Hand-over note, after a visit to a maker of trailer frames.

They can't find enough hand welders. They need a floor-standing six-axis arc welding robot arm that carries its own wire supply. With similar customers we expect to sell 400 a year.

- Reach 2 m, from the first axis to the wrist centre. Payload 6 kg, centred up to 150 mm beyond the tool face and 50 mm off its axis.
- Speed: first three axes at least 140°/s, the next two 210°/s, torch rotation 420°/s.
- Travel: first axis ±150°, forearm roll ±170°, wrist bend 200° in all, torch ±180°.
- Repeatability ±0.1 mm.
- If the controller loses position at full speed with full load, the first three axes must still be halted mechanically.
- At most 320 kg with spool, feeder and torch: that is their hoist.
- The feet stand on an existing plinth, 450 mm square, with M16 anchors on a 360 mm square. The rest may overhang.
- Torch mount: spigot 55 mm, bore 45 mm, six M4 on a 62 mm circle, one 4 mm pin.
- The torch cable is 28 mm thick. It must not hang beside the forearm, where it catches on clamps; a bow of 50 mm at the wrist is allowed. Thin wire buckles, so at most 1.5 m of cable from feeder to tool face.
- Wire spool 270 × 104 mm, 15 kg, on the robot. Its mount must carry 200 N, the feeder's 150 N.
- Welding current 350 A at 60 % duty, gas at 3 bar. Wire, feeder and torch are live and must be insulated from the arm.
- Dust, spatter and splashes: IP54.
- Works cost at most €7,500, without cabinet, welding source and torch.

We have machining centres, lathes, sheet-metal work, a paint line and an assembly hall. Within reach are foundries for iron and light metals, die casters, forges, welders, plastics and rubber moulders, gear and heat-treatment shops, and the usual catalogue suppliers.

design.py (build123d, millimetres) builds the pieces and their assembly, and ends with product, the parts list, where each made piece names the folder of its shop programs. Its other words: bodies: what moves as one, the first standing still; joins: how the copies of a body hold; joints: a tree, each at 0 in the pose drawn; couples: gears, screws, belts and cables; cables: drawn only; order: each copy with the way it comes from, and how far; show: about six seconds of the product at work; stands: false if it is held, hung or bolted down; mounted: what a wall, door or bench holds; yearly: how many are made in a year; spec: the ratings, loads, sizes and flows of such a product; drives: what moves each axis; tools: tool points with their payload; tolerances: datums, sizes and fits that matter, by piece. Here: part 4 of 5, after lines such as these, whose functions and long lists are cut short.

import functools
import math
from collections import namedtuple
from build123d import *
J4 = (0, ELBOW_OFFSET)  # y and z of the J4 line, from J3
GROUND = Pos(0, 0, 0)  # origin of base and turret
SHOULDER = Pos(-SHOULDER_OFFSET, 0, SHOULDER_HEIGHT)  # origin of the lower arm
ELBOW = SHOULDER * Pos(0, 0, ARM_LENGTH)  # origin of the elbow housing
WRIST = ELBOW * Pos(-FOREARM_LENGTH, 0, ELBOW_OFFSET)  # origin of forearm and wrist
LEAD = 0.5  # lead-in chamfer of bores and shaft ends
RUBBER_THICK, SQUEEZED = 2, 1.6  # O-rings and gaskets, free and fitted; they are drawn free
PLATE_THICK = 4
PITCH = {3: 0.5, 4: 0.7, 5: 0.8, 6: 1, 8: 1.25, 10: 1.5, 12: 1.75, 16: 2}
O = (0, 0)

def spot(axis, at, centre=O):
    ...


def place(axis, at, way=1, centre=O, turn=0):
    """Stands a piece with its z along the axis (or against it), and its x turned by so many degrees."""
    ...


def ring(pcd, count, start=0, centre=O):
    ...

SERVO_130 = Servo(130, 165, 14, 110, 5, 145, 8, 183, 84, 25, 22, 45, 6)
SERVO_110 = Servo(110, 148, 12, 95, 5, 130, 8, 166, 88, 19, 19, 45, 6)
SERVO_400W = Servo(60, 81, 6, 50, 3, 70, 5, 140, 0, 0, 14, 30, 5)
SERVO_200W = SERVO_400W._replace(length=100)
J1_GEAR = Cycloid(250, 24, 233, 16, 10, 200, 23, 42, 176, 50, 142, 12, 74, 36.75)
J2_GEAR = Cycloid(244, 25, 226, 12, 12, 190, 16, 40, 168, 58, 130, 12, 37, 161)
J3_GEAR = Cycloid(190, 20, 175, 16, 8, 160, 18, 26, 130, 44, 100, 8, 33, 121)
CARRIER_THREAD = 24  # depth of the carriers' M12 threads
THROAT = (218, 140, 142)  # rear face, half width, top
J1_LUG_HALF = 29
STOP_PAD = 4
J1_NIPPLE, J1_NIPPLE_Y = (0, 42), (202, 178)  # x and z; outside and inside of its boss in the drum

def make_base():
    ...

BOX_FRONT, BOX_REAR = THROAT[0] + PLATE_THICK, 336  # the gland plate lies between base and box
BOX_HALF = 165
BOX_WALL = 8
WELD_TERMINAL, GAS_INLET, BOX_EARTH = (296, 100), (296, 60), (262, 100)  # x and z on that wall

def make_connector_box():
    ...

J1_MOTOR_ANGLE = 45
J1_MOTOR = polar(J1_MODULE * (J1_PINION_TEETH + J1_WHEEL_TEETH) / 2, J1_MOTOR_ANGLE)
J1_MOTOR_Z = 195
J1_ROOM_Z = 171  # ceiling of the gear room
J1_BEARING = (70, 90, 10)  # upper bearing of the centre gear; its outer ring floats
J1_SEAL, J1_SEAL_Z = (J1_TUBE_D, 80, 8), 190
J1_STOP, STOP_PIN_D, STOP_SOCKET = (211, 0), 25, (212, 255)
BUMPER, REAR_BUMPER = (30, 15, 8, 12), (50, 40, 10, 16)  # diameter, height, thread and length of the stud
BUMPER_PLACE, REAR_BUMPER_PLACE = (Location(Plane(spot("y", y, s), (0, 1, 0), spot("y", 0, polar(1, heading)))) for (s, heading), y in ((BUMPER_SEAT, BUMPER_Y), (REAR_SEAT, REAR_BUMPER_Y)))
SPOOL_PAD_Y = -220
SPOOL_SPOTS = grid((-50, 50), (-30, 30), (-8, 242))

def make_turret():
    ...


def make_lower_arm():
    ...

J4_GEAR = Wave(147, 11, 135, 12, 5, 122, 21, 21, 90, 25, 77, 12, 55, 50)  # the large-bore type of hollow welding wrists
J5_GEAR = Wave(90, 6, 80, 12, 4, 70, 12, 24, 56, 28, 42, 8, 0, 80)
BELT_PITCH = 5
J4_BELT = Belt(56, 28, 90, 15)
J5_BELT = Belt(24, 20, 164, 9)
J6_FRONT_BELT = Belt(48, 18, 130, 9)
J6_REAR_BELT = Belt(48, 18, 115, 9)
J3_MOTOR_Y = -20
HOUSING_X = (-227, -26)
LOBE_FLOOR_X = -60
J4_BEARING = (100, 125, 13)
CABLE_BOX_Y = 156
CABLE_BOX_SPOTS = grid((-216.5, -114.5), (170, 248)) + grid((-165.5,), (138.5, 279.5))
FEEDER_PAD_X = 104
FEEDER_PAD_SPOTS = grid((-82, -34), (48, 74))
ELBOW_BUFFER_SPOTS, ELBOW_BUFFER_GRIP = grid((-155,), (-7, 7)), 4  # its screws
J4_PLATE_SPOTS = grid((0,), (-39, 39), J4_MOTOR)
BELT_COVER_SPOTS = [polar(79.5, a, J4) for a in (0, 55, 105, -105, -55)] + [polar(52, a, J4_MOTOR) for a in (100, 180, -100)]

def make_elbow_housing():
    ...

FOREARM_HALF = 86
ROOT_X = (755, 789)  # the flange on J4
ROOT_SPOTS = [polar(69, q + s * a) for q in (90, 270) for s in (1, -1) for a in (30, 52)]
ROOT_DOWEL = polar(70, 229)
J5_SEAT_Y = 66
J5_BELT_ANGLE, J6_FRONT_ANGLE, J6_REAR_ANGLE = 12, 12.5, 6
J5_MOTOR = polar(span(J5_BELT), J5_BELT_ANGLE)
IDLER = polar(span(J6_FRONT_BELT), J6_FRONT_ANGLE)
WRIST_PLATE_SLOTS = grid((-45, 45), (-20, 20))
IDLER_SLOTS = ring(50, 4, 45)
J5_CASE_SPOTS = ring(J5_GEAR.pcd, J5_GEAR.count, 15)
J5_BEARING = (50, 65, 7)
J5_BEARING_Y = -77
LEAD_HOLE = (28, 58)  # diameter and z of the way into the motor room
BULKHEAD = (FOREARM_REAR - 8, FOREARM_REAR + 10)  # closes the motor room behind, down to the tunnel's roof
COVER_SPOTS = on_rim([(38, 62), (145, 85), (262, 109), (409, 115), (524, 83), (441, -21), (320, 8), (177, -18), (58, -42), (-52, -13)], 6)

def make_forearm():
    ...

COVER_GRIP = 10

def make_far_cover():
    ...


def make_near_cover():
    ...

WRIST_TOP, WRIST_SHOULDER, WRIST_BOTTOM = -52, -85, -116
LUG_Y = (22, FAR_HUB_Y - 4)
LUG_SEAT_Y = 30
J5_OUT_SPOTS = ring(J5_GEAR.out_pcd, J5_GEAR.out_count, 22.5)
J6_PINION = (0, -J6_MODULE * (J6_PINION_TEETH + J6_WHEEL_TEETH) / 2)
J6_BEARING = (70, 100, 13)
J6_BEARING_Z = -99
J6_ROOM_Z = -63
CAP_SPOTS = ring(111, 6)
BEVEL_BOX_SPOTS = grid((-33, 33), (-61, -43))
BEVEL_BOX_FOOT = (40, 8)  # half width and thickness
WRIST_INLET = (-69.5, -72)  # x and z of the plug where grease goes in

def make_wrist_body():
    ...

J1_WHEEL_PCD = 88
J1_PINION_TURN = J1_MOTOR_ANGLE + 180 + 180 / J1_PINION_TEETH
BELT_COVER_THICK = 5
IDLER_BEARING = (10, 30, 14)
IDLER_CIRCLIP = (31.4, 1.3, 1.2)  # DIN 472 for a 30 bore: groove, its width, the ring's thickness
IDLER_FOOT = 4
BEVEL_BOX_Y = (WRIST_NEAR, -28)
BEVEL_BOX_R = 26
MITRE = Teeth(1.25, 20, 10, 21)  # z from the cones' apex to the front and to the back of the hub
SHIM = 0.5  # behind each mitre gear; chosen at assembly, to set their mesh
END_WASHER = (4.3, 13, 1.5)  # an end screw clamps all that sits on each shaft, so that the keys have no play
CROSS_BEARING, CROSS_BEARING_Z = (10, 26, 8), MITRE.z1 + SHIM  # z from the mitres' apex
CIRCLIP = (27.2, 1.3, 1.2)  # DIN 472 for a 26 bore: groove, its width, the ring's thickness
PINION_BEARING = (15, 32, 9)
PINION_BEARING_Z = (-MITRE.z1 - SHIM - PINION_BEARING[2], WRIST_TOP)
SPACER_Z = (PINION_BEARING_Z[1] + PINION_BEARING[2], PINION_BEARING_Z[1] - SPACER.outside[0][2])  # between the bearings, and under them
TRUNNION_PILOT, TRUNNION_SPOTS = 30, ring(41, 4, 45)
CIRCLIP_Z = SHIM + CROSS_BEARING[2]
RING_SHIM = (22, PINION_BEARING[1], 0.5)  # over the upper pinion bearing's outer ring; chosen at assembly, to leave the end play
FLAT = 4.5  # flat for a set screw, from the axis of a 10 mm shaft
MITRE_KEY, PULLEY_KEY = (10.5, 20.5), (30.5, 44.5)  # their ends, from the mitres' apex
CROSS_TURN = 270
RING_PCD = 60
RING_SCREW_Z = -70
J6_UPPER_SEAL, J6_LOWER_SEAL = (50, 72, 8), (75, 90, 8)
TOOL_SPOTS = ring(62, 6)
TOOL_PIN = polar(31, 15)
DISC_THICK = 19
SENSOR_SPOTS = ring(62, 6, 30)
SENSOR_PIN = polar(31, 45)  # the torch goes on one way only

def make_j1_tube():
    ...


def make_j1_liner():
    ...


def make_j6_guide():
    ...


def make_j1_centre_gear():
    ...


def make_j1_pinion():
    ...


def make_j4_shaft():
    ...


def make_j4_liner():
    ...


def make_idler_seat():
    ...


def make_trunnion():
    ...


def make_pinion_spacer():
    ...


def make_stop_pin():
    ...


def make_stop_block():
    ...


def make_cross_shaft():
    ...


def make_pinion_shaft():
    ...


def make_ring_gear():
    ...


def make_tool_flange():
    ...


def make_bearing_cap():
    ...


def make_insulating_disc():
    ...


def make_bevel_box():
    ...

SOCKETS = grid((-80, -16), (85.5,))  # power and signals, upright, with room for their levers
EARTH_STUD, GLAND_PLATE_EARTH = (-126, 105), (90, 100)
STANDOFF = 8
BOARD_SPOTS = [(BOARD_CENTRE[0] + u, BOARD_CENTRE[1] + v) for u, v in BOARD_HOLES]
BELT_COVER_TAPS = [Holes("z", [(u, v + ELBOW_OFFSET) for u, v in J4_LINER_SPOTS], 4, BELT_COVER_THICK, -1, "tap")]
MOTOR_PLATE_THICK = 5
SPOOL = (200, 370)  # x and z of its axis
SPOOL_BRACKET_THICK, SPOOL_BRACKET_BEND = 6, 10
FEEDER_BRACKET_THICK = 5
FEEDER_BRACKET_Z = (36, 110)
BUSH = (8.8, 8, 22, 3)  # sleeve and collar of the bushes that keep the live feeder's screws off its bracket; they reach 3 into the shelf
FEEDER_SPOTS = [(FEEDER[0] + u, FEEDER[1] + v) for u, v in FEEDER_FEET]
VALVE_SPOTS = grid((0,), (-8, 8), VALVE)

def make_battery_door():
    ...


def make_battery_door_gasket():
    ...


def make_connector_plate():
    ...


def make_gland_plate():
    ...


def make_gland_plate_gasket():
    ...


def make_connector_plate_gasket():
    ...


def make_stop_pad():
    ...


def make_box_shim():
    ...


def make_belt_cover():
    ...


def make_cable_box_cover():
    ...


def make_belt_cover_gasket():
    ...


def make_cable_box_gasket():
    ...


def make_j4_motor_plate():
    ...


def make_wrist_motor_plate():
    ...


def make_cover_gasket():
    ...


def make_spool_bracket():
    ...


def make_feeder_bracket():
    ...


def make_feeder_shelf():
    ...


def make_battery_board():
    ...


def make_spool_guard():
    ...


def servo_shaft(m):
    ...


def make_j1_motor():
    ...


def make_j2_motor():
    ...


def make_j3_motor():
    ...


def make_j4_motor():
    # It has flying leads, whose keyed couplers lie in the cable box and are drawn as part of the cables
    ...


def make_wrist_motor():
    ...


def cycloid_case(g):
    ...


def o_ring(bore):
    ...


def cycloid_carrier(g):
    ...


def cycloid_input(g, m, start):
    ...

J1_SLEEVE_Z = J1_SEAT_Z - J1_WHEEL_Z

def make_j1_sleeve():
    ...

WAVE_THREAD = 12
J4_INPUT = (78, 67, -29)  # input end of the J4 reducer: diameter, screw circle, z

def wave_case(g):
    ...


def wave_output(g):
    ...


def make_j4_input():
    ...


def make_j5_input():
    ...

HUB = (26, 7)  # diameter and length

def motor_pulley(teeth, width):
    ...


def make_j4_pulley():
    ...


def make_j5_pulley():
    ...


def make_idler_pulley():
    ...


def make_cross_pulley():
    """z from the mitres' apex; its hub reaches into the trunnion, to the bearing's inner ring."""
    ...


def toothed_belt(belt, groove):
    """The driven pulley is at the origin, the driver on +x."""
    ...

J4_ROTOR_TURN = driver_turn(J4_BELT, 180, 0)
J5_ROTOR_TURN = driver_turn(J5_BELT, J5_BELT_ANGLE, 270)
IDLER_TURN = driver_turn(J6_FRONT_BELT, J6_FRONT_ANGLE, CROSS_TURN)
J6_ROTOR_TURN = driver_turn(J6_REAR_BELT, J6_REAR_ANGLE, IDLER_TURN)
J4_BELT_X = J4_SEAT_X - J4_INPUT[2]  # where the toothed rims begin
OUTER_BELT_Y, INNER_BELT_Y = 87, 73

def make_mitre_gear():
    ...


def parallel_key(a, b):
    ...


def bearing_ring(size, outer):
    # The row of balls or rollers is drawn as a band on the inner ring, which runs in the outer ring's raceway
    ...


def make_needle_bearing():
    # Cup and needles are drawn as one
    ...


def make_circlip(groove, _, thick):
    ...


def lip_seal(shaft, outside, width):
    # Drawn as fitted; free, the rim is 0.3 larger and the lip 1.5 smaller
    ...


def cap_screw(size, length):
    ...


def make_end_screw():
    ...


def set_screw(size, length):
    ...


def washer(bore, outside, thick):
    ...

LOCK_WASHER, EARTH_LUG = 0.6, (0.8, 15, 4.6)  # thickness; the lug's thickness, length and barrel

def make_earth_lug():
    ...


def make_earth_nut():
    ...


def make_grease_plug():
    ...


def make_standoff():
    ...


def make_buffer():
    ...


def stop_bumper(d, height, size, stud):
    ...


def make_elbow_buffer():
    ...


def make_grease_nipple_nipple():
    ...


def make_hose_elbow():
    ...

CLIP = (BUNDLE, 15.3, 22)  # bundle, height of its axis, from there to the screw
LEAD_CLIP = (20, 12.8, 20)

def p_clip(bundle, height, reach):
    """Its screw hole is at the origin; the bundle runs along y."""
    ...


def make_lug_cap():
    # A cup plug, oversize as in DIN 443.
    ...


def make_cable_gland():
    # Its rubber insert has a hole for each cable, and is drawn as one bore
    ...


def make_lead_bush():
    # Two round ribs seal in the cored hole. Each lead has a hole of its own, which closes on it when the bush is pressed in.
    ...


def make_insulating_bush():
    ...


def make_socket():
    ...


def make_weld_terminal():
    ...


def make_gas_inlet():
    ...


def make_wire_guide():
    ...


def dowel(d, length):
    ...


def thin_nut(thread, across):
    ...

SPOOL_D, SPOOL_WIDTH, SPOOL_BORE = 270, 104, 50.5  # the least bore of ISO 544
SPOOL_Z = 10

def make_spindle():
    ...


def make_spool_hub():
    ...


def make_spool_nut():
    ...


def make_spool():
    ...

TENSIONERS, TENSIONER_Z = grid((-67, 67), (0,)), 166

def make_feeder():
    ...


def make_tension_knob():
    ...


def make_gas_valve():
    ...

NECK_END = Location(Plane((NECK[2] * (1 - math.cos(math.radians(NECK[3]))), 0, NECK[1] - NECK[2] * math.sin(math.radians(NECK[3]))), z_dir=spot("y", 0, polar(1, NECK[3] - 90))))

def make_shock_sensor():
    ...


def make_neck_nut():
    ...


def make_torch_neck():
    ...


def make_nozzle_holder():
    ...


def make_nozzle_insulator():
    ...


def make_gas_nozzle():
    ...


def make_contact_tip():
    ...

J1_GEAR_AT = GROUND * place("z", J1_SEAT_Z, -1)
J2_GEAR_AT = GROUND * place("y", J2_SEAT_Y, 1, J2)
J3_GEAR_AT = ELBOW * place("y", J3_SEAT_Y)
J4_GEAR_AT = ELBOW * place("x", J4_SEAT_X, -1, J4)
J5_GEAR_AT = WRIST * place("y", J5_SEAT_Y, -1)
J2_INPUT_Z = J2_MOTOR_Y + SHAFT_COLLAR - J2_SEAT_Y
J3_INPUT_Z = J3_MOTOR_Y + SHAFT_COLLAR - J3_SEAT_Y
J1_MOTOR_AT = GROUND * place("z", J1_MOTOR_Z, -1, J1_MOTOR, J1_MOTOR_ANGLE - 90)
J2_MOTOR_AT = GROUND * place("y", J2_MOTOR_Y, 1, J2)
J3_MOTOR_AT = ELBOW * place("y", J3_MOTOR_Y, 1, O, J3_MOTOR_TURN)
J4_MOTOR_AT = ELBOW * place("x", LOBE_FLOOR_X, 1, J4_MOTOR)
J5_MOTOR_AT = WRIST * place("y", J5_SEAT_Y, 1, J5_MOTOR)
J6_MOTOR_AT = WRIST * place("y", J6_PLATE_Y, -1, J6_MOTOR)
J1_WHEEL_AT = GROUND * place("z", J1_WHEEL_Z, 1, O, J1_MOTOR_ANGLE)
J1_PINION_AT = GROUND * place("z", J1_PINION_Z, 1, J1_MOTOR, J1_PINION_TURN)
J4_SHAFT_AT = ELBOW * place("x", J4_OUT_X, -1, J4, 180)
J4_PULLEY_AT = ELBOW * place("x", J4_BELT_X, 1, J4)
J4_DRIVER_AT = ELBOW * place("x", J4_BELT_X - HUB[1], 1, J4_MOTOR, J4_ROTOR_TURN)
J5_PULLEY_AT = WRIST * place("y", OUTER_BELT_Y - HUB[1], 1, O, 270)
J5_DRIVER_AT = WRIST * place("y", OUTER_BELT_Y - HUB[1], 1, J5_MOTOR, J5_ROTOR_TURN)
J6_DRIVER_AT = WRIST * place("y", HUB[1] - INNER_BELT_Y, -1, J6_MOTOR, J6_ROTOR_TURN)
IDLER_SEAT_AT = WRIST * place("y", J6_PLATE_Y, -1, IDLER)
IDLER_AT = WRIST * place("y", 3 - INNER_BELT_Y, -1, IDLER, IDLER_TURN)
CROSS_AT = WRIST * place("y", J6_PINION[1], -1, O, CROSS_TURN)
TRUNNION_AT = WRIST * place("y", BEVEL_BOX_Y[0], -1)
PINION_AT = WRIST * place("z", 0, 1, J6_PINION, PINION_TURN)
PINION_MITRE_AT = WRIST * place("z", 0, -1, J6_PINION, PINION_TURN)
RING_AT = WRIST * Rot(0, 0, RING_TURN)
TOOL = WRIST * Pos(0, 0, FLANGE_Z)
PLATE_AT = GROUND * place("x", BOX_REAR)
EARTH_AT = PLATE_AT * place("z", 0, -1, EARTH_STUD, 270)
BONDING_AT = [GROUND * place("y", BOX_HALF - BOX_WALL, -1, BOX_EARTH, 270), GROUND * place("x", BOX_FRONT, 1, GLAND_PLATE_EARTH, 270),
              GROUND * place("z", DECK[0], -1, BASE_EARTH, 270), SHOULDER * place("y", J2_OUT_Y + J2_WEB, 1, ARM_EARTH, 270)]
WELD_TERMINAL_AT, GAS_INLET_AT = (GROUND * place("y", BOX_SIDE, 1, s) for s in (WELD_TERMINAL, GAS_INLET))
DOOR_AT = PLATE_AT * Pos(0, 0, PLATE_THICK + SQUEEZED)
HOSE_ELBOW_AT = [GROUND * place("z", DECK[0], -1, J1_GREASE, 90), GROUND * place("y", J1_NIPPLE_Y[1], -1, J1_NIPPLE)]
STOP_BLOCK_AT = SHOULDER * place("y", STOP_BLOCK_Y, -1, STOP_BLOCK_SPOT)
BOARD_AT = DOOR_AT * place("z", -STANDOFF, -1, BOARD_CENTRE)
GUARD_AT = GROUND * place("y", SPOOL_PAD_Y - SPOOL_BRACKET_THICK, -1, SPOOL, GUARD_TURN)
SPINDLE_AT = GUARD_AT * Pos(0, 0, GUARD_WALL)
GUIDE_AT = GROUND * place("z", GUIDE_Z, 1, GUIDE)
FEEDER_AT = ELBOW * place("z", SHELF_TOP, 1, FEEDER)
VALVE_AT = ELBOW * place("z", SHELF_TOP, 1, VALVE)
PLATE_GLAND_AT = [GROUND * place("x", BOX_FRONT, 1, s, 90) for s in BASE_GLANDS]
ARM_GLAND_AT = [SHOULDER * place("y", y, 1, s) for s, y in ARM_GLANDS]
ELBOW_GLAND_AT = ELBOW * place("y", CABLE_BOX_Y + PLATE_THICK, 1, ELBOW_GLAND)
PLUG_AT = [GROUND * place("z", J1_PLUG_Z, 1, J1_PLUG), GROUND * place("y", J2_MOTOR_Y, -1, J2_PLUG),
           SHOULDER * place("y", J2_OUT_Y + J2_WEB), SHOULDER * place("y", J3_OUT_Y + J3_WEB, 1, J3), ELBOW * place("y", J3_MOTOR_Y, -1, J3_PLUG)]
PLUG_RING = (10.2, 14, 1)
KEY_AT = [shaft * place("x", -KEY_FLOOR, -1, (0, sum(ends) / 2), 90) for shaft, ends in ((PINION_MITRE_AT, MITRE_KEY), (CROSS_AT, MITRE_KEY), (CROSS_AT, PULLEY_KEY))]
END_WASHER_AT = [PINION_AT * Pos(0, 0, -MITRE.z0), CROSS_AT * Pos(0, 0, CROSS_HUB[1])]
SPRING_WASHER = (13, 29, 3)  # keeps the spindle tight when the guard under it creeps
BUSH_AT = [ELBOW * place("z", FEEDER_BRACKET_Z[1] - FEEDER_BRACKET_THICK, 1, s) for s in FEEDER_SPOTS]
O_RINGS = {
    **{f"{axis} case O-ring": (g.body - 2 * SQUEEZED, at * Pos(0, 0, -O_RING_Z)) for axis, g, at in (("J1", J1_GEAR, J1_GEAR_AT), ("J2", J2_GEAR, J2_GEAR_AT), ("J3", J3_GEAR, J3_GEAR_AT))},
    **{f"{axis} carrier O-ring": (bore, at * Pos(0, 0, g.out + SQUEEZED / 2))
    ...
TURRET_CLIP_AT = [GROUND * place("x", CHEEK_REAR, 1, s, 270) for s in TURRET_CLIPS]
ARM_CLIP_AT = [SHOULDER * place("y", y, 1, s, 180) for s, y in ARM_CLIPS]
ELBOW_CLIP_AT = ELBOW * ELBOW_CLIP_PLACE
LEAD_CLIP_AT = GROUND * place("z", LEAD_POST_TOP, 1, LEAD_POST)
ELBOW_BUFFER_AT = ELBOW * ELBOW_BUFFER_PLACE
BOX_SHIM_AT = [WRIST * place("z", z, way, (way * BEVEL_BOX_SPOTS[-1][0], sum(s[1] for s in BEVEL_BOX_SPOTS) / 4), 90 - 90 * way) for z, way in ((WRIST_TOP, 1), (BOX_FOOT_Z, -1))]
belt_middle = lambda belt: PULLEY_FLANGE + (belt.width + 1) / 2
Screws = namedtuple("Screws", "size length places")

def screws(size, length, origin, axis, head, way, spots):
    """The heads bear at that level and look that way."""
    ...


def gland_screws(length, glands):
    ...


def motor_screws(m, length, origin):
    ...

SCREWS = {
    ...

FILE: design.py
    "J4 plate screw": screws(5, 12, ELBOW, "x", LOBE_FLOOR_X + MOTOR_PLATE_THICK, 1, J4_PLATE_SPOTS),
    "Belt cover screw": screws(4, 12, ELBOW, "x", HOUSING_X[1] + BELT_COVER_THICK, 1, BELT_COVER_SPOTS),
    "Liner screw": screws(4, 10, ELBOW, "x", HOUSING_X[1] + BELT_COVER_THICK + 5, 1, BELT_COVER_TAPS[0].spots),
    "Cable box screw": screws(4, 12, ELBOW, "y", CABLE_BOX_Y + PLATE_THICK, 1, CABLE_BOX_SPOTS),
    "Elbow gland screw": gland_screws(10, [ELBOW_GLAND_AT]),
    "Elbow clip screw": Screws(6, 10, [ELBOW_CLIP_AT * Pos(0, 0, 2)]),
    "Elbow buffer screw": screws(4, 12, ELBOW_BUFFER_AT, "z", -ELBOW_BUFFER_GRIP, -1, ELBOW_BUFFER_SPOTS),
    "Forearm screw": screws(6, 45, WRIST, "x", ROOT_X[0], -1, ROOT_SPOTS),
    "J5 case screw": screws(4, 12, WRIST, "y", J5_SEAT_Y + J5_GEAR.thick, 1, J5_CASE_SPOTS),
    "J5 output screw": screws(5, 16, WRIST, "y", LUG_SEAT_Y, -1, J5_OUT_SPOTS),
    "J5 motor screw": motor_screws(SERVO_200W, 12, J5_MOTOR_AT),
    "J5 plate screw": screws(4, 12, J5_MOTOR_AT, "z", MOTOR_PLATE_THICK, 1, WRIST_PLATE_SLOTS),
    "J6 motor screw": motor_screws(SERVO_200W, 12, J6_MOTOR_AT),
    "J6 plate screw": screws(4, 12, J6_MOTOR_AT, "z", MOTOR_PLATE_THICK, 1, WRIST_PLATE_SLOTS),
    "Idler seat screw": screws(4, 10, IDLER_SEAT_AT, "z", IDLER_FOOT, 1, IDLER_SLOTS),
    "Idler screw": screws(5, 10, IDLER_AT, "z", IDLER_BEARING[2] + 1, 1, [O]),
    "Far cover screw": screws(4, 16, WRIST, "y", FOREARM_HALF + COVER_GRIP, 1, COVER_SPOTS),
    "Near cover screw": screws(4, 16, WRIST, "y", -FOREARM_HALF - COVER_GRIP, -1, COVER_SPOTS),
    "Bevel box screw": screws(4, 16, WRIST, "z", WRIST_TOP + BEVEL_BOX_FOOT[1], 1, BEVEL_BOX_SPOTS),
    "Trunnion screw": screws(3, 16, TRUNNION_AT, "z", 8.5, 1, TRUNNION_SPOTS),
    "Ring gear screw": screws(4, 16, RING_AT, "z", RING_SCREW_Z, 1, ring(RING_PCD, 6)),
    "Bearing cap screw": screws(4, 10, WRIST, "z", WRIST_BOTTOM + 4, -1, CAP_SPOTS),
    "Disc screw": screws(4, 20, TOOL, "z", -12, -1, TOOL_SPOTS),
    "Sensor screw": screws(4, 20, TOOL, "z", -DISC_THICK - 10, -1, SENSOR_SPOTS),
    "Spool bracket screw": screws(10, 20, GROUND, "y", SPOOL_PAD_Y - SPOOL_BRACKET_THICK, -1, SPOOL_SPOTS),
    "Spindle screw": screws(12, 25, GROUND, "y", SPOOL_PAD_Y + SPRING_WASHER[2], 1, [SPOOL]),
    "Feeder bracket screw": screws(6, 16, ELBOW, "x", FEEDER_PAD_X + FEEDER_BRACKET_THICK, 1, FEEDER_PAD_SPOTS),
    "Feeder screw": screws(6, 25, ELBOW, "z", FEEDER_BRACKET_Z[1] - FEEDER_BRACKET_THICK - BUSH[3], -1, FEEDER_SPOTS),
    "Valve screw": screws(4, 12, ELBOW, "z", FEEDER_BRACKET_Z[1], -1, VALVE_SPOTS),
}
# ISO 4026, M4: each stands on the -x side of its hub, with its tip on the shaft or its flat
SET_SCREWS = {
    name: Screws(4, length, [hub * place("x", -tip - length, -1, (0, z))])
    for name, hub, z, tip, length in [
        ("J4 motor pulley set screw", J4_DRIVER_AT, HUB[1] / 2, SERVO_400W.shaft / 2, 6),
        ("J5 motor pulley set screw", J5_DRIVER_AT, HUB[1] / 2, SERVO_200W.shaft / 2, 6),
        ("J6 motor pulley set screw", J6_DRIVER_AT, HUB[1] / 2, SERVO_200W.shaft / 2, 6),
        ("J5 pulley set screw", J5_PULLEY_AT, HUB[1] / 2, FLAT, 8),
    ]
} | {  # M6, as plugs in the wrist's grease room
    "Wrist inlet plug": Screws(6, 6, [WRIST * place("x", WRIST_INLET[0] + 1, -1, (0, WRIST_INLET[1]))]),
    "Wrist outlet plug": Screws(6, 6, [WRIST * place("z", BEVEL_BOX_R - LEAD, 1, J6_PINION)]),
}


def fitted(name):
    if name in SET_SCREWS:
        return [at * set_screw(*SET_SCREWS[name][:2]) for at in SET_SCREWS[name].places]
    size, length, places = SCREWS[name]
    return [at * cap_screw(size, length) for at in places]


def seated(name):
    bore, at = O_RINGS[name]
    return at * o_ring(bore)


if __name__ == "__main__":
    gland, key, bush, stop_pad = make_cable_gland(), parallel_key(*MITRE_KEY), make_insulating_bush(), make_stop_pad()
    socket, standoff, plug, knob = make_socket(), make_standoff(), make_grease_plug(), make_tension_knob()
    shaft_130, shaft_200w, wrist_motor, wrist_plate = servo_shaft(SERVO_130), servo_shaft(SERVO_200W), make_wrist_motor(), make_wrist_motor_plate()
    mitre, gasket, clip = make_mitre_gear(), make_cover_gasket(), p_clip(*CLIP)
    box_shim, hose_elbow, earth_lug, spacer, end_screw = make_box_shim(), make_hose_elbow(), make_earth_lug(), make_pinion_spacer(), make_end_screw()
    pinion_outer, pinion_inner = bearing_ring(PINION_BEARING, True), bearing_ring(PINION_BEARING, False)
    assembly = Compound(children=[
        GROUND * make_base(),  # Base-1
        *[GROUND * place("y", y, -1) * stop_pad for y in (-J1_LUG_HALF, J1_LUG_HALF + STOP_PAD)],  # Stop pad
        GROUND * place("x", THROAT[0]) * make_gland_plate(),  # Gland plate-1
        GROUND * place("x", BOX_FRONT) * make_gland_plate_gasket(),  # Gland plate gasket-1
        *[at * gland for at in (*PLATE_GLAND_AT, *ARM_GLAND_AT, ELBOW_GLAND_AT)],  # Cable gland
        PLATE_AT * Pos(0, 0, -RUBBER_THICK) * make_connector_plate_gasket(),  # Connector plate gasket-1
        GROUND * make_connector_box(),  # Connector box-1
        PLATE_AT * make_connector_plate(),  # Connector plate-1
        PLATE_AT * Pos(*SOCKETS[0], PLATE_THICK) * socket,  # Power socket-1
        PLATE_AT * Pos(*SOCKETS[1], PLATE_THICK) * socket,  # Signal socket-1
        WELD_TERMINAL_AT * make_weld_terminal(),  # Welding terminal-1
        GROUND * place("y", BOX_HALF - BOX_WALL, -1, WELD_TERMINAL) * thin_nut(22, 27),  # Welding terminal nut-1
        GAS_INLET_AT * make_gas_inlet(),  # Gas inlet-1
        GROUND * place("y", BOX_HALF - BOX_WALL, -1, GAS_INLET) * thin_nut(14, 19),  # Gas inlet nut-1
        PLATE_AT * Pos(*EARTH_STUD, PLATE_THICK) * washer(5.3, 10, 1),  # Earth washer-1
        *[at * washer(5.3, 10, LOCK_WASHER) for at in (EARTH_AT, *BONDING_AT)],  # Earth lock washer
        *[at * Pos(0, 0, LOCK_WASHER) * earth_lug for at in (EARTH_AT, *BONDING_AT)],  # Earth lug
        EARTH_AT * Pos(0, 0, LOCK_WASHER + EARTH_LUG[0]) * make_earth_nut(),  # Earth nut-1
        PLATE_AT * Pos(0, 0, PLATE_THICK) * make_battery_door_gasket(),  # Battery door gasket-1
        DOOR_AT * make_battery_door(),  # Battery door-1
        *[DOOR_AT * place("z", 0, -1, s) * standoff for s in BOARD_SPOTS],  # Standoff
        BOARD_AT * make_battery_board(),  # Battery board-1
        GROUND * place("y", J1_NIPPLE_Y[0], 1, J1_NIPPLE) * make_grease_nipple_nipple(),  # Grease nipple-1
        *[at * hose_elbow for at in HOSE_ELBOW_AT],  # Hose elbow
        GROUND * make_j1_tube(),  # J1 cable tube-1
        GROUND * make_j1_liner(),  # J1 liner-1
        J1_GEAR_AT * cycloid_carrier(J1_GEAR),  # J1 reducer carrier-1
        J1_GEAR_AT * cycloid_case(J1_GEAR),  # J1 reducer case-1
        J1_GEAR_AT * Rot(0, 0, -J1_MOTOR_ANGLE) * make_j1_sleeve(),  # J1 reducer input-1
        seated("J1 case O-ring"),  # J1 case O-ring-1
        seated("J1 carrier O-ring"),  # J1 carrier O-ring-1
        seated("J1 tube O-ring"),  # J1 tube O-ring-1
        seated("J1 motor O-ring"),  # J1 motor O-ring-1
        J1_WHEEL_AT * make_j1_centre_gear(),  # J1 centre gear-1
        GROUND * make_turret(),  # Turret-1
        GROUND * Pos(0, 0, J1_ROOM_Z) * bearing_ring(J1_BEARING, True),  # J1 bearing outer ring-1
        GROUND * Pos(0, 0, J1_ROOM_Z) * bearing_ring(J1_BEARING, False),  # J1 bearing inner ring-1
        GROUND * place("z", J1_SEAL_Z, -1) * lip_seal(*J1_SEAL),  # J1 seal-1
        GROUND * Pos(*J1_STOP) * make_stop_pin(),  # Stop pin-1
        GROUND * BUMPER_PLACE * stop_bumper(*BUMPER),  # Bumper-1
        GROUND * REAR_BUMPER_PLACE * stop_bumper(*REAR_BUMPER),  # Rear bumper-1
        LEAD_CLIP_AT * p_clip(*LEAD_CLIP),  # Lead clip-1
        J1_MOTOR_AT * make_j1_motor(),  # J1 motor-1
        GROUND * place("z", J1_MOTOR_Z, -1, J1_MOTOR, J1_PINION_TURN) * shaft_130,  # J1 motor shaft-1
        J1_PINION_AT * make_j1_pinion(),  # J1 pinion-1
        J1_PINION_AT * Pos(0, 0, -3) * washer(6.4, 30, 3),  # J1 pinion washer-1
        *[at * Pos(0, 0, PLUG_RING[2]) * plug for at in PLUG_AT],  # Grease plug
        *[at * washer(*PLUG_RING) for at in PLUG_AT],  # Sealing ring
        J2_GEAR_AT * cycloid_case(J2_GEAR),  # J2 reducer case-1
        J2_GEAR_AT * cycloid_carrier(J2_GEAR),  # J2 reducer carrier-1
        J2_GEAR_AT * cycloid_input(J2_GEAR, SERVO_130, J2_INPUT_Z),  # J2 reducer input-1
        seated("J2 case O-ring"),  # J2 case O-ring-1
        seated("J2 carrier O-ring"),  # J2 carrier O-ring-1
        seated("J2 motor O-ring"),  # J2 motor O-ring-1
        J2_MOTOR_AT * make_j2_motor(),  # J2 motor-1
        J2_MOTOR_AT * shaft_130,  # J2 motor shaft-1
        SHOULDER * make_lower_arm(),  # Lower arm-1
        STOP_BLOCK_AT * make_stop_block(),  # Stop block-1
        STOP_BLOCK_AT * make_buffer(),  # Buffer-1
        *[at * clip for at in (*TURRET_CLIP_AT, *ARM_CLIP_AT, ELBOW_CLIP_AT)],  # P-clip
        J3_GEAR_AT * cycloid_case(J3_GEAR),  # J3 reducer case-1
        J3_GEAR_AT * cycloid_carrier(J3_GEAR),  # J3 reducer carrier-1
        J3_GEAR_AT * cycloid_input(J3_GEAR, SERVO_110, J3_INPUT_Z),  # J3 reducer input-1
        seated("J3 case O-ring"),  # J3 case O-ring-1
        seated("J3 carrier O-ring"),  # J3 carrier O-ring-1
        seated("J3 motor O-ring"),  # J3 motor O-ring-1
        J3_MOTOR_AT * make_j3_motor(),  # J3 motor-1
        ELBOW * place("y", J3_MOTOR_Y) * servo_shaft(SERVO_110),  # J3 motor shaft-1
        ELBOW * make_elbow_housing(),  # Elbow housing-1
        ELBOW_BUFFER_AT * make_elbow_buffer(),  # Elbow buffer-1
        ELBOW * place("y", CABLE_BOX_Y - SQUEEZED + RUBBER_THICK, -1) * make_cable_box_gasket(),  # Cable box gasket-1
        ELBOW * place("y", CABLE_BOX_Y + PLATE_THICK, -1) * make_cable_box_cover(),  # Cable box cover-1
        J4_GEAR_AT * wave_case(J4_GEAR),  # J4 reducer case-1
        J4_GEAR_AT * wave_output(J4_GEAR),  # J4 reducer output-1
        J4_GEAR_AT * make_j4_input(),  # J4 reducer input-1
        J4_PULLEY_AT * make_j4_pulley(),  # J4 pulley-1
        J4_MOTOR_AT * make_j4_motor(),  # J4 motor-1
        J4_MOTOR_AT * Rot(0, 0, J4_ROTOR_TURN) * servo_shaft(SERVO_400W),  # J4 motor shaft-1
        J4_MOTOR_AT * make_j4_motor_plate(),  # J4 motor plate-1
        J4_DRIVER_AT * motor_pulley(J4_BELT.driver, J4_BELT.width),  # J4 motor pulley-1
        ELBOW * place("x", J4_BELT_X + belt_middle(J4_BELT), 1, J4, 180) * toothed_belt(J4_BELT, -180),  # J4 belt-1
        ELBOW * place("x", HOUSING_X[1] - SQUEEZED) * make_belt_cover_gasket(),  # Belt cover gasket-1
        ELBOW * place("x", HOUSING_X[1]) * make_belt_cover(),  # Belt cover-1
        ELBOW * place("x", HOUSING_X[1] + BELT_COVER_THICK, -1, J4) * make_j4_liner(),  # J4 liner-1
        J4_SHAFT_AT * make_j4_shaft(),  # J4 shaft-1
        ELBOW * place("x", HOUSING_X[0], 1, J4) * bearing_ring(J4_BEARING, True),  # J4 bearing outer ring-1
        ELBOW * place("x", HOUSING_X[0], 1, J4) * bearing_ring(J4_BEARING, False),  # J4 bearing inner ring-1
        WRIST * make_forearm(),  # Forearm-1
        WRIST * place("x", ROOT_X[1] - 10, 1, ROOT_DOWEL) * dowel(6, 20),  # Forearm dowel-1
        WRIST * place("x", BULKHEAD[0], 1, (0, LEAD_HOLE[1])) * make_lead_bush(),  # Lead bush-1
        WRIST * place("y", FOREARM_HALF + RUBBER_THICK, -1) * gasket,  # Cover gasket-1
        WRIST * place("y", -FOREARM_HALF, -1) * gasket,  # Cover gasket-2
        WRIST * Pos(0, FOREARM_HALF, 0) * make_far_cover(),  # Far cover-1
        WRIST * Pos(0, -FOREARM_HALF, 0) * make_near_cover(),  # Near cover-1
        J5_GEAR_AT * wave_case(J5_GEAR),  # J5 reducer case-1
        J5_GEAR_AT * wave_output(J5_GEAR),  # J5 reducer output-1
        J5_GEAR_AT * Rot(0, 0, 270) * make_j5_input(),  # J5 reducer input-1
        J5_PULLEY_AT * make_j5_pulley(),  # J5 pulley-1
        J5_MOTOR_AT * wrist_motor,  # J5 motor-1
        WRIST * place("y", J5_SEAT_Y, 1, J5_MOTOR, J5_ROTOR_TURN) * shaft_200w,  # J5 motor shaft-1
        J5_MOTOR_AT * wrist_plate,  # Wrist motor plate-1
        J5_DRIVER_AT * motor_pulley(J5_BELT.driver, J5_BELT.width),  # J5 motor pulley-1
        WRIST * place("y", OUTER_BELT_Y + belt_middle(J5_BELT), -1, O, J5_BELT_ANGLE) * toothed_belt(J5_BELT, 270 - J5_BELT_ANGLE),  # J5 belt-1
        J6_MOTOR_AT * wrist_motor,  # J6 motor-1
        J6_MOTOR_AT * Rot(0, 0, J6_ROTOR_TURN) * shaft_200w,  # J6 motor shaft-1
        J6_MOTOR_AT * wrist_plate,  # Wrist motor plate-2
        J6_DRIVER_AT * motor_pulley(J6_REAR_BELT.driver, J6_REAR_BELT.width),  # J6 motor pulley-1
        WRIST * place("y", -INNER_BELT_Y - belt_middle(J6_REAR_BELT), -1, IDLER, J6_REAR_ANGLE) * toothed_belt(J6_REAR_BELT, IDLER_TURN - J6_REAR_ANGLE),  # J6 rear belt-1
        IDLER_SEAT_AT * make_idler_seat(),  # Idler seat-1
        IDLER_AT * bearing_ring(IDLER_BEARING, True),  # Idler bearing outer ring-1
        IDLER_AT * bearing_ring(IDLER_BEARING, False),  # Idler bearing inner ring-1
        IDLER_AT * Pos(0, 0, IDLER_BEARING[2]) * washer(5.3, 15, 1),  # Idler washer-1
        IDLER_AT * make_idler_pulley(),  # Idler pulley-1
        IDLER_AT * Pos(0, 0, -IDLER_CIRCLIP[2]) * make_circlip(*IDLER_CIRCLIP),  # Idler circlip-1
        WRIST * place("y", -OUTER_BELT_Y - belt_middle(J6_FRONT_BELT), -1, O, J6_FRONT_ANGLE) * toothed_belt(J6_FRONT_BELT, CROSS_TURN - J6_FRONT_ANGLE),  # J6 front belt-1
        WRIST * make_wrist_body(),  # Wrist body-1
        WRIST * place("y", LUG_Y[0]) * make_lug_cap(),  # Lug cap-1
        WRIST * make_bevel_box(),  # Bevel box-1
        *[at * box_shim for at in BOX_SHIM_AT],  # Box shim
        TRUNNION_AT * make_trunnion(),  # Trunnion-1
        WRIST * place("y", J5_BEARING_Y, -1) * bearing_ring(J5_BEARING, True),  # J5 bearing outer ring-1
        WRIST * place("y", J5_BEARING_Y, -1) * bearing_ring(J5_BEARING, False),  # J5 bearing inner ring-1
        seated("Bevel box O-ring"),  # Bevel box O-ring-1
        seated("Trunnion O-ring"),  # Trunnion O-ring-1
        CROSS_AT * Pos(0, 0, CROSS_BEARING_Z) * bearing_ring(CROSS_BEARING, True),  # Cross bearing outer ring-1
        CROSS_AT * Pos(0, 0, CROSS_BEARING_Z) * bearing_ring(CROSS_BEARING, False),  # Cross bearing inner ring-1
        TRUNNION_AT * Pos(0, 0, CIRCLIP_Z) * make_circlip(*CIRCLIP),  # Circlip-1
        WRIST * place("y", BEVEL_BOX_Y[1] - LEAD, -1) * make_needle_bearing(),  # Needle bearing-1
        CROSS_AT * make_cross_shaft(),  # Cross shaft-1
        CROSS_AT * make_cross_pulley(),  # Cross pulley-1
        CROSS_AT * mitre,  # Mitre gear-1
        PINION_MITRE_AT * mitre,  # Mitre gear-2
        CROSS_AT * Pos(0, 0, MITRE.z1) * washer(CROSS_BEARING[0], 16, SHIM),  # Cross shim-1
        PINION_MITRE_AT * Pos(0, 0, MITRE.z1) * washer(PINION_BEARING[0], 21, SHIM),  # Pinion shim-1

        PINION_AT * Pos(0, 0, -MITRE.z1 - SHIM) * washer(*RING_SHIM),  # Pinion bearing shim-1
        *[at * key for at in KEY_AT[:2]],  # Mitre key
        KEY_AT[2] * parallel_key(*PULLEY_KEY),  # Pulley key-1
        *[at * washer(*END_WASHER) for at in END_WASHER_AT],  # End washer
        *[at * Pos(0, 0, END_WASHER[2]) * end_screw for at in END_WASHER_AT],  # End screw
        PINION_AT * make_pinion_shaft(),  # Pinion shaft-1
        *[PINION_AT * Pos(0, 0, z) * pinion_outer for z in PINION_BEARING_Z],  # Pinion bearing outer ring
        *[PINION_AT * Pos(0, 0, z) * pinion_inner for z in PINION_BEARING_Z],  # Pinion bearing inner ring
        *[PINION_AT * Pos(0, 0, z) * spacer for z in SPACER_Z],  # Pinion spacer
        WRIST * make_tool_flange(),  # Tool flange-1
        WRIST * make_j6_guide(),  # J6 guide-1
        RING_AT * make_ring_gear(),  # Ring gear-1
        WRIST * Pos(0, 0, J6_BEARING_Z) * bearing_ring(J6_BEARING, True),  # J6 bearing outer ring-1
        WRIST * Pos(0, 0, J6_BEARING_Z) * bearing_ring(J6_BEARING, False),  # J6 bearing inner ring-1
        WRIST * place("z", J6_ROOM_Z + 8.3, -1) * lip_seal(*J6_UPPER_SEAL),  # J6 upper seal-1
        WRIST * Pos(0, 0, WRIST_BOTTOM + 1) * lip_seal(*J6_LOWER_SEAL),  # J6 lower seal-1
        WRIST * make_bearing_cap(),  # Bearing cap-1
        seated("Bearing cap O-ring"),  # Bearing cap O-ring-1
        *[TOOL * Pos(*s, z - 4) * dowel(4, 8) for s, z in ((TOOL_PIN, 0), (SENSOR_PIN, -DISC_THICK))],  # Tool pin
        TOOL * make_insulating_disc(),  # Insulating disc-1
        TOOL * make_shock_sensor(),  # Shock sensor-1
        TOOL * make_neck_nut(),  # Neck nut-1
        TOOL * make_torch_neck(),  # Torch neck-1
        TOOL * NECK_END * make_nozzle_holder(),  # Nozzle holder-1
        TOOL * NECK_END * make_nozzle_insulator(),  # Nozzle insulator-1
        TOOL * NECK_END * make_gas_nozzle(),  # Gas nozzle-1
        TOOL * NECK_END * make_contact_tip(),  # Contact tip-1
        GROUND * make_spool_bracket(),  # Spool bracket-1
        GUARD_AT * make_spool_guard(),  # Spool guard-1
        SPINDLE_AT * make_spindle(),  # Spool spindle-1
        GROUND * place("y", SPOOL_PAD_Y, 1, SPOOL) * washer(*SPRING_WASHER),  # Spindle washer-1
        SPINDLE_AT * make_spool_hub(),  # Spool hub-1
        SPINDLE_AT * Pos(0, 0, SPOOL_Z) * make_spool(),  # Wire spool-1
        SPINDLE_AT * Pos(0, 0, SPOOL_Z + SPOOL_WIDTH) * make_spool_nut(),  # Spool nut-1
        GUIDE_AT * make_wire_guide(),  # Wire guide-1
        GUIDE_AT * place("z", -SPOOL_BRACKET_THICK, -1) * thin_nut(16, 22),  # Wire guide nut-1
        ELBOW * make_feeder_bracket(),  # Feeder bracket-1
        ELBOW * Pos(0, 0, FEEDER_BRACKET_Z[1]) * make_feeder_shelf(),  # Feeder shelf-1
        *[at * bush for at in BUSH_AT],  # Insulating bush
        FEEDER_AT * make_feeder(),  # Wire feeder-1
        *[FEEDER_AT * Pos(*s, TENSIONER_Z) * knob for s in TENSIONERS],  # Tension knob
        VALVE_AT * make_gas_valve(),  # Gas valve-1
        *fitted("J1 carrier screw"),  # J1 carrier screw
        *fitted("J1 tube screw"),  # J1 tube screw
        *fitted("Base gland screw"),  # Base gland screw
        *fitted("Box screw"),  # Box screw
        *fitted("Connector plate screw"),  # Connector plate screw
        *fitted("Socket screw"),  # Socket screw
        *fitted("Earth screw"),  # Earth screw
        *fitted("Bonding screw"),  # Bonding screw
        *fitted("Door screw"),  # Door screw
        *fitted("Board screw"),  # Board screw
        *fitted("J1 case screw"),  # J1 case screw
        *fitted("Centre gear screw"),  # Centre gear screw
        *fitted("J1 pinion screw"),  # J1 pinion screw
        *fitted("J1 motor screw"),  # J1 motor screw
        *fitted("J2 case screw"),  # J2 case screw
        *fitted("J2 motor screw"),  # J2 motor screw
        *fitted("J2 input screw"),  # J2 input screw
        *fitted("J2 carrier screw"),  # J2 carrier screw
        *fitted("Turret clip screw"),  # Turret clip screw
        *fitted("Lead clip screw"),  # Lead clip screw
        *fitted("Arm clip screw"),  # Arm clip screw
        *fitted("Arm gland screw"),  # Arm gland screw
        *fitted("Stop block screw"),  # Stop block screw
        *fitted("J3 carrier screw"),  # J3 carrier screw
        *fitted("J3 case screw"),  # J3 case screw
        *fitted("J3 motor screw"),  # J3 motor screw
        *fitted("J3 input screw"),  # J3 input screw
        *fitted("J4 case screw"),  # J4 case screw
        *fitted("J4 pulley screw"),  # J4 pulley screw
        *fitted("J4 shaft screw"),  # J4 shaft screw
        *fitted("J4 motor screw"),  # J4 motor screw
        *fitted("J4 plate screw"),  # J4 plate screw
        *fitted("Belt cover screw"),  # Belt cover screw
        *fitted("Liner screw"),  # Liner screw
        *fitted("Cable box screw"),  # Cable box screw
        *fitted("Elbow gland screw"),  # Elbow gland screw
        *fitted("Elbow clip screw"),  # Elbow clip screw
        *fitted("Elbow buffer screw"),  # Elbow buffer screw
        *fitted("Forearm screw"),  # Forearm screw
        *fitted("J5 case screw"),  # J5 case screw
        *fitted("J5 output screw"),  # J5 output screw
        *fitted("J5 motor screw"),  # J5 motor screw
        *fitted("J5 plate screw"),  # J5 plate screw
        *fitted("J6 motor screw"),  # J6 motor screw
        *fitted("J6 plate screw"),  # J6 plate screw
        *fitted("Idler seat screw"),  # Idler seat screw
        *fitted("Idler screw"),  # Idler screw
        *fitted("Far cover screw"),  # Far cover screw
        *fitted("Near cover screw"),  # Near cover screw
        *fitted("Bevel box screw"),  # Bevel box screw
        *fitted("Trunnion screw"),  # Trunnion screw
        *fitted("Ring gear screw"),  # Ring gear screw
        *fitted("Bearing cap screw"),  # Bearing cap screw
        *fitted("Disc screw"),  # Disc screw
        *fitted("Sensor screw"),  # Sensor screw
        *fitted("Spool bracket screw"),  # Spool bracket screw
        *fitted("Spindle screw"),  # Spindle screw
        *fitted("Feeder bracket screw"),  # Feeder bracket screw
        *fitted("Feeder screw"),  # Feeder screw
        *fitted("Valve screw"),  # Valve screw
        *fitted("J4 motor pulley set screw"),  # J4 motor pulley set screw
        *fitted("J5 motor pulley set screw"),  # J5 motor pulley set screw
        *fitted("J6 motor pulley set screw"),  # J6 motor pulley set screw
        *fitted("J5 pulley set screw"),  # J5 pulley set screw
        *fitted("Wrist inlet plug"),  # Wrist inlet plug
        *fitted("Wrist outlet plug"),  # Wrist outlet plug
    ])


# ---------------------------------------------------------------- the product
COUNT = {name: len(s.places) for name, s in (SCREWS | SET_SCREWS).items()} | {
    "Standoff": 4, "Tension knob": 2, "Stop pad": 2, "Box shim": 2, "Hose elbow": 2, "Insulating bush": 4, "Tool pin": 2, "Pinion spacer": 2, "Pinion bearing outer ring": 2, "Pinion bearing inner ring": 2}


def each(*names):
    """All copies of those pieces; a name that ends in its number is that one copy."""
    return [copy for name in names for copy in ([name] if name[-2] == "-" else [f"{name}-{k + 1}" for k in range(COUNT.get(name, 1))])]


def xyz(origin, *point):
    return [round(v, 2) for v in (origin * Pos(*point)).position]


def made(folder, material, finish, **more):
    return {"folder": folder, "material": material, "finish": finish, **more}


def bought(name, material, finish, grams, threads=None, **more):
    return {"bought": name, "material": material, "finish": finish, "grams": grams, **({"threads": threads} if threads else {}), **more}


def thread(d, a, b, spots=(O,), axis="z", male=False, pitch=None):
    return [{"male": male, "d": d, "pitch": pitch or PITCH[d], "from": xyz(GROUND, *spot(axis, a, s)), "to": xyz(GROUND, *spot(axis, b, s))} for s in spots]


def servo(axis, name, top, brake, m, grams, finish):
    end = thread(6, m.shaft_l, m.shaft_l - 16) if m.cap else None
    name = f"AC servo motor {name}, 3000 rpm rated and {top} at most, IP65, with 24 V brake {brake} N m, thermal protector and 23-bit absolute encoder"
    return {f"{axis} motor": bought(name, "aluminium", finish, round(0.93 * grams)), f"{axis} motor shaft": bought(name, "steel C45", STEEL, round(0.07 * grams), end)}


def cycloid(axis, name, g, grams, input_threads=None):
    name = f"cycloidal reducer {name}, {g.ratio}:1, with main bearings and lip seal"
    holes = thread(12, g.out, g.out - CARRIER_THREAD, ring(g.out_pcd, g.out_count, 180 / g.out_count))
    return {f"{axis} reducer case": bought(name, "alloy steel 42CrMo4", ORANGE, round(0.44 * grams)),
            f"{axis} reducer carrier": bought(name, "alloy steel 42CrMo4", STEEL, round(0.53 * grams), holes),
            f"{axis} reducer input": bought(name, "case-hardening steel 16MnCr5", STEEL, round(0.03 * grams), input_threads)}


def wave(axis, name, g, grams, input_threads=None):
    name = f"strain wave reducer {name}, {g.ratio}:1, with crossed roller bearing"
    holes = thread(5, g.out, g.out - WAVE_THREAD, ring(g.out_pcd, g.out_count, 180 / g.out_count))
    return {f"{axis} reducer case": bought(name, "alloy steel 42CrMo4", STEEL, grams[0]),
            f"{axis} reducer output": bought(name, "alloy steel 42CrMo4", STEEL, grams[1], holes),
            f"{axis} reducer input": bought(name, "alloy steel 42CrMo4", STEEL, grams[2], input_threads)}


def bearing(piece, name, grams):
    return {f"{piece} {side} ring": bought(name, "bearing steel", STEEL, share) for side, share in zip(("outer", "inner"), grams)}


def pulley(teeth, belt, bore, grams, z=None, hub=HUB[0]):
    return bought(f"timing pulley HTD 5M, {teeth} teeth, {belt.width} mm belt, bore {bore}", "aluminium", "aluminium", grams, z and thread(4, -hub / 2, -bore / 2, [(0, z)], "x"))


def timing_belt(belt):
    return bought(f"timing belt HTD {belt.teeth * BELT_PITCH}-5M-{belt.width}", "rubber", RUBBER, round(0.02 * belt.teeth * belt.width), flexible=True)


ORANGE, BLACK, GREY, STEEL, RUBBER = "#ff6f14 paint", "#121212 paint", "#38383a plastic", "ground steel", "black rubber"
BROWN = "#5a2410"
IRON, CAST_ALU = "ductile iron", "aluminium A356"
TORCH = "air-cooled MIG robot torch 350 A, 42 degree neck, with shock sensor (24 V, normally closed), for a 55 mm spigot and six screws on a 62 mm circle"
FEEDER_UNIT = "four-roll wire feeder 24 V 80 W, 1 to 18 m/min"
SPOOL_HOLDER = "wire spool holder with friction brake, 50 mm hub for ISO 544 spools, 20 kg"
WASHER_LOCKED = ["Earth screw", "Bonding screw", "Spindle screw"]  # all others get thread lock, which also seals the J2 and J3 motor screws where they reach the grease
PAINTED = ["Connector plate screw", "Belt cover screw", "Cable box screw", "Forearm screw", "Far cover screw", "Near cover screw", "Door screw", "Stop block screw"]
PIECES = {
    "Base": made("base", IRON, ORANGE),
    "Connector box": made("connector_box", CAST_ALU, ORANGE),
    "Turret": made("turret", IRON, ORANGE),
    "Lower arm": made("lower_arm", IRON, ORANGE),
    "Elbow housing": made("elbow_housing", CAST_ALU, ORANGE),
    "Forearm": made("forearm", CAST_ALU, ORANGE),
    "Far cover": made("far_cover", CAST_ALU, ORANGE),
    "Near cover": made("near_cover", CAST_ALU, ORANGE),
    "Wrist body": made("wrist_body", CAST_ALU, ORANGE),
    "Bevel box": made("bevel_box", "aluminium 6061-T6", ORANGE),
    "J1 cable tube": made("j1_tube", "steel C45", STEEL),
    "J1 centre gear": made("j1_centre_gear", "alloy steel 42CrMo4", STEEL),
    "J1 pinion": made("j1_pinion", "case-hardening steel 16MnCr5", STEEL),
    "J4 shaft": made("j4_shaft", "aluminium 6061-T6", ORANGE),
    "J4 liner": made("j4_liner", "acetal (POM)", "black plastic"),
    "J1 liner": made("j1_liner", "acetal (POM)", "black plastic"),
    "J6 guide": made("j6_guide", "acetal (POM)", "black plastic"),
    "Box shim": made("box_shim", "stainless steel 304", "stainless steel"),
    "Idler seat": made("idler_seat", "steel C45", "blackened steel"),
    "Trunnion": made("trunnion", "steel C45", "blackened steel"),
    "Cross shaft": made("cross_shaft", "case-hardening steel 16MnCr5", STEEL),
    "Pinion shaft": made("pinion_shaft", "case-hardening steel 16MnCr5", STEEL),
    "Pinion spacer": made("pinion_spacer", "steel C45", STEEL),
    "Stop pin": made("stop_pin", "alloy steel 42CrMo4", "blackened steel"),
    "Stop block": made("stop_block", "steel C45", f"{BROWN} paint"),
    "Ring gear": made("ring_gear", "case-hardening steel 16MnCr5", STEEL),
    "Tool flange": made("tool_flange", "alloy steel 42CrMo4", "blackened steel"),
    "Bearing cap": made("bearing_cap", "aluminium 6061-T6", ORANGE),
    "Insulating disc": made("insulating_disc", "phenolic laminate", GREY),
    "Connector plate": made("connector_plate", "mild steel S235", ORANGE),
    "Gland plate": made("gland_plate", "mild steel S235", ORANGE),
    "Gland plate gasket": made("gland_plate_gasket", "rubber NBR", RUBBER),
    "Connector plate gasket": made("connector_plate_gasket", "rubber NBR", RUBBER),
    "Battery door": made("battery_door", "mild steel S235", ORANGE),
    "Battery door gasket": made("battery_door_gasket", "rubber NBR", RUBBER),
    "Stop pad": made("stop_pad", "rubber NBR", RUBBER),
    "Belt cover": made("belt_cover", "aluminium 5052-H32", ORANGE),
    "Cable box cover": made("cable_box_cover", "mild steel S235", ORANGE),
    "Belt cover gasket": made("belt_cover_gasket", "rubber NBR", RUBBER),
    "Cable box gasket": made("cable_box_gasket", "rubber NBR", RUBBER),
    "J4 motor plate": made("j4_motor_plate", "mild steel S235", "zinc steel"),
    "Wrist motor plate": made("wrist_motor_plate", "mild steel S235", "zinc steel"),
    "Cover gasket": made("cover_gasket", "rubber NBR", RUBBER),
    "Spool bracket": made("spool_bracket", "structural steel S355", BLACK),
    "Spool guard": made("spool_guard", "PC", "clear"),
    "Feeder bracket": made("feeder_bracket", "mild steel S235", BLACK),
    "Feeder shelf": made("feeder_shelf", "phenolic laminate", "black plastic"),
    "Battery board": made("battery_board", "FR4", "green plastic"),
    **servo("J1", "130 frame, 3 kW, 10 N m", 5000, 15, SERVO_130, 13000, BLACK),
    **servo("J2", "130 frame, 3 kW, 10 N m", 5000, 15, SERVO_130, 13000, BLACK),
    **servo("J3", "110 frame, 1.2 kW, 4 N m", 4000, 8, SERVO_110, 7000, BLACK),
    **servo("J4", "60 frame, 400 W, 1.27 N m", 6000, 1.5, SERVO_400W, 1700, ORANGE),
    **servo("J5", "60 frame, 200 W, 0.64 N m", 6000, 1.5, SERVO_200W, 1200, BLACK),
    **servo("J6", "60 frame, 200 W, 0.64 N m", 6000, 1.5, SERVO_200W, 1200, BLACK),
    **cycloid("J1", "120C, hollow, 1176 N m, tilting moment 3920 N m", J1_GEAR, 19500, thread(6, J1_SLEEVE_Z, J1_SLEEVE_Z + 8, ring(J1_WHEEL_PCD, 6))),
    **cycloid("J2", "110E, 1078 N m", J2_GEAR, 17400),
    **cycloid("J3", "40E, 412 N m", J3_GEAR, 9300),
    **wave("J4", "size 32, large-bore type with a hollow shaft of 55 x 60", J4_GEAR, (2300, 600, 290), thread(4, J4_INPUT[2], J4_INPUT[2] + 6.5, ring(J4_INPUT[1], 6))),
    **wave("J5", "size 20, input shaft", J5_GEAR, (600, 370, 32)),
    **bearing("J4 bearing", "thin section bearing 100 x 125 x 13, radial, sealed, 18.3 kN", (165, 145)),
    **bearing("J1 bearing", "thin section bearing 70 x 90 x 10, radial, open, 12.1 kN", (75, 65)),
    **bearing("J5 bearing", "thin section bearing 50 x 65 x 7, radial, sealed, 6.1 kN", (28, 24)),
    **bearing("J6 bearing", "crossed roller bearing 70 x 100 x 13, split outer ring, 27.7 kN", (190, 160)),
    **bearing("Idler bearing", "double row ball bearing 3200-2RS, 10 x 30 x 14", (37, 13)),
    **{f"{piece} bearing {side} ring": {"bought": f"BEARING {number}"} for piece, number in (("Cross", "6000 2RS"), ("Pinion", 6002)) for side in ("outer", "inner")},
    "Needle bearing": bought("closed needle bearing BK0808, 8 x 12 x 8", "bearing steel", STEEL, 3),
    "Circlip": bought("bore circlip DIN 472 26 x 1.2, groove 27.2 x 1.3", "spring steel", "blackened steel", 1.6, flexible=True),
    "Idler circlip": bought("bore circlip DIN 472 30 x 1.2, groove 31.4 x 1.3", "spring steel", "blackened steel", 2, flexible=True),
    **{name: bought(f"O-ring {int(bore)} x {RUBBER_THICK}, NBR", "rubber NBR", RUBBER, round(0.012 * bore, 1)) for name, (bore, _) in O_RINGS.items()},
    "J1 seal": bought("rotary shaft seal 60 x 80 x 8, type A, nbr", "rubber", RUBBER, 39),
    "J6 upper seal": bought("rotary shaft seal 50 x 72 x 8, type A, nbr", "rubber", RUBBER, 36),
    "J6 lower seal": bought("rotary shaft seal 75 x 90 x 8, type A, nbr", "rubber", RUBBER, 38),
    # The pulleys are stock blanks that their supplier bores, keys and drills; the idler's two rims are one piece, and its bore is grooved.
    "J4 pulley": pulley(J4_BELT.driven, J4_BELT, 60, 110),
    "J4 motor pulley": pulley(J4_BELT.driver, J4_BELT, 14, 80, HUB[1] / 2),
    "J5 pulley": pulley(J5_BELT.driven, J5_BELT, 10, 45, HUB[1] / 2),
    "J5 motor pulley": pulley(J5_BELT.driver, J5_BELT, 14, 28, HUB[1] / 2),
    "J6 motor pulley": pulley(J6_REAR_BELT.driver, J6_REAR_BELT, 14, 22, HUB[1] / 2),
    "Cross pulley": bought(f"timing pulley HTD 5M, {J6_FRONT_BELT.driven} teeth, {J6_FRONT_BELT.width} mm belt, bore 10 with keyway, steel", "steel C45", "blackened steel", 220),
    "Idler pulley": pulley(f"{J6_REAR_BELT.driven} and {J6_FRONT_BELT.driver}", J6_REAR_BELT, 30, 147),
    "J4 belt": timing_belt(J4_BELT),
    "J5 belt": timing_belt(J5_BELT),
    "J6 front belt": timing_belt(J6_FRONT_BELT),
    "J6 rear belt": timing_belt(J6_REAR_BELT),
    "Mitre gear": bought("mitre gear, module 1.25, 20 teeth, bore 10 with keyway, hardened, ground flanks, matched pair with 0.03 backlash", "case-hardening steel 16MnCr5", STEEL, 26),
    "Mitre key": bought("parallel key DIN6885 A 3 x 3 x 10, steel C45", "steel C45", STEEL, 0.66),
    "Pulley key": bought("parallel key DIN6885 A 3 x 3 x 14, steel C45", "steel C45", STEEL, 0.94),
    "Cross shim": bought("shim ring 10 x 16 x 0.5, steel, DIN 988", "spring steel", STEEL, 0.5),
    "Pinion shim": bought("shim ring 15 x 21 x 0.5, steel, DIN 988", "spring steel", STEEL, 0.7),
    "Pinion bearing shim": bought("shim ring 22 x 32 x 0.5, steel, DIN 988", "spring steel", STEEL, 1.7),
    "End washer": bought("shaft end washer 4.3 x 13 x 1.5, hardened", "steel C45", "blackened steel", 1.4),
    "End screw": {"bought": "ISO7380 M4x8 10.9 with thread lock", "finish": "blackened steel"},
    "J1 pinion washer": bought("shaft end washer 6.4 x 30 x 3, hardened", "steel C45", "blackened steel", 16),
    "Idler washer": bought("large or penny washer ISO7093 M5, 15 x 1, zinc steel", "mild steel S235", "zinc steel", 1.2),
    "Earth washer": {"bought": "ISO7089 M5"},
    "Earth lock washer": bought("serrated lock washer DIN6798 A5.3", "spring steel", "zinc steel", 0.3),
    "Earth lug": bought("ring terminal lug M5, 2.5 mm2, tinned copper", "copper", "zinc steel", 1.5),
    "Earth nut": {"bought": "ISO4032 M5"},
    "Tool pin": {"bought": "ISO2338 4x8"},
    "Forearm dowel": {"bought": "ISO2338 6x20"},
    "Grease nipple": bought("grease nipple M10x1, DIN 71412 A, straight", "mild steel S235", "zinc steel", 6, thread(10, 0, -5.5, male=True, pitch=1)),
    "Hose elbow": bought("swivelling high-pressure push-in elbow M10x1 taper, for 6 mm grease hose", "brass", "brass", 18, thread(10, 0, -8, male=True, pitch=1)),
    "Grease plug": bought("screw plug DIN908 M10x1, steel, hexagon socket 5", "mild steel S235", ORANGE, 7, thread(10, -1.5, -8, male=True, pitch=1)),
    "Sealing ring": bought("flat sealing ring DIN 7603 10 x 14 x 1, copper, for M10", "copper", "copper", 0.6),
    "Standoff": bought("male-female hexagon standoff M3 x 8 + 4, 5.5 across flats, brass", "brass", "brass", 1.6, thread(3, 0, -PLATE_THICK, male=True) + thread(3, STANDOFF, STANDOFF - 6)),
    "Buffer": bought("buffer pad 24 x 22 x 25, polyurethane 65 Shore D", "polyurethane", f"{BROWN} plastic", 16),
    "Bumper": bought("stop buffer 30 x 15 with M8 stud, polyurethane 95 Shore A on a steel plate", "polyurethane", f"{BROWN} plastic", 30, thread(BUMPER[2], 0, -BUMPER[3], male=True)),
    "Rear bumper": bought("stop buffer 50 x 40 with M10 stud, polyurethane 95 Shore A on a steel plate", "polyurethane", f"{BROWN} plastic", 140, thread(REAR_BUMPER[2], 0, -REAR_BUMPER[3], male=True)),
    "Elbow buffer": bought("block buffer 49 x 28 x 26 for two M4, polyurethane 95 Shore A on a steel plate", "polyurethane", "#ff6f14 plastic", 55),
    "Lead clip": bought("rubber-lined harness clamp for a 20 mm bundle, M6", "mild steel S235", "zinc steel", 15),
    "P-clip": bought("rubber-lined harness clamp for a 25 mm bundle, M6", "mild steel S235", "zinc steel", 18),
    "Lug cap": bought("push-in blanking cap 54 mm, steel", "mild steel S235", ORANGE, 42),
    "Cable gland": bought("split flanged cable gland for a 25 mm bundle, with multi-hole insert, strain relief and face seal, IP65", "PA6", "black plastic", 38),
    "Lead bush": bought("slit multi-hole sealing grommet for a 28 mm hole, four holes for 6 mm leads, IP54", "rubber NBR", RUBBER, 13),
    "Insulating bush": bought("insulating shoulder bush M6, sleeve 8.8 x 8, collar 22 x 3, glass epoxy", "FR4", "black plastic", 2.4),
    "Spindle washer": bought("conical spring washer DIN6796 M12, 13 x 29 x 3", "spring steel", "blackened steel", 12),  # drawn pressed flat
    "Power socket": bought("heavy-duty panel socket with face seal and two levers, size 10B, keyed, modular, 6 poles 40 A and 25 poles 10 A, 400 V", "aluminium", "grey paint", 220),
    "Signal socket": bought("heavy-duty panel socket with face seal and two levers, size 10B, keyed, 42 poles, 250 V 10 A", "aluminium", "grey paint", 220),
    "Welding terminal": bought("insulated welding panel socket 50-70, 400 A", "PA6", "black plastic", 110, thread(22, 0, -15, male=True, pitch=1.5)),
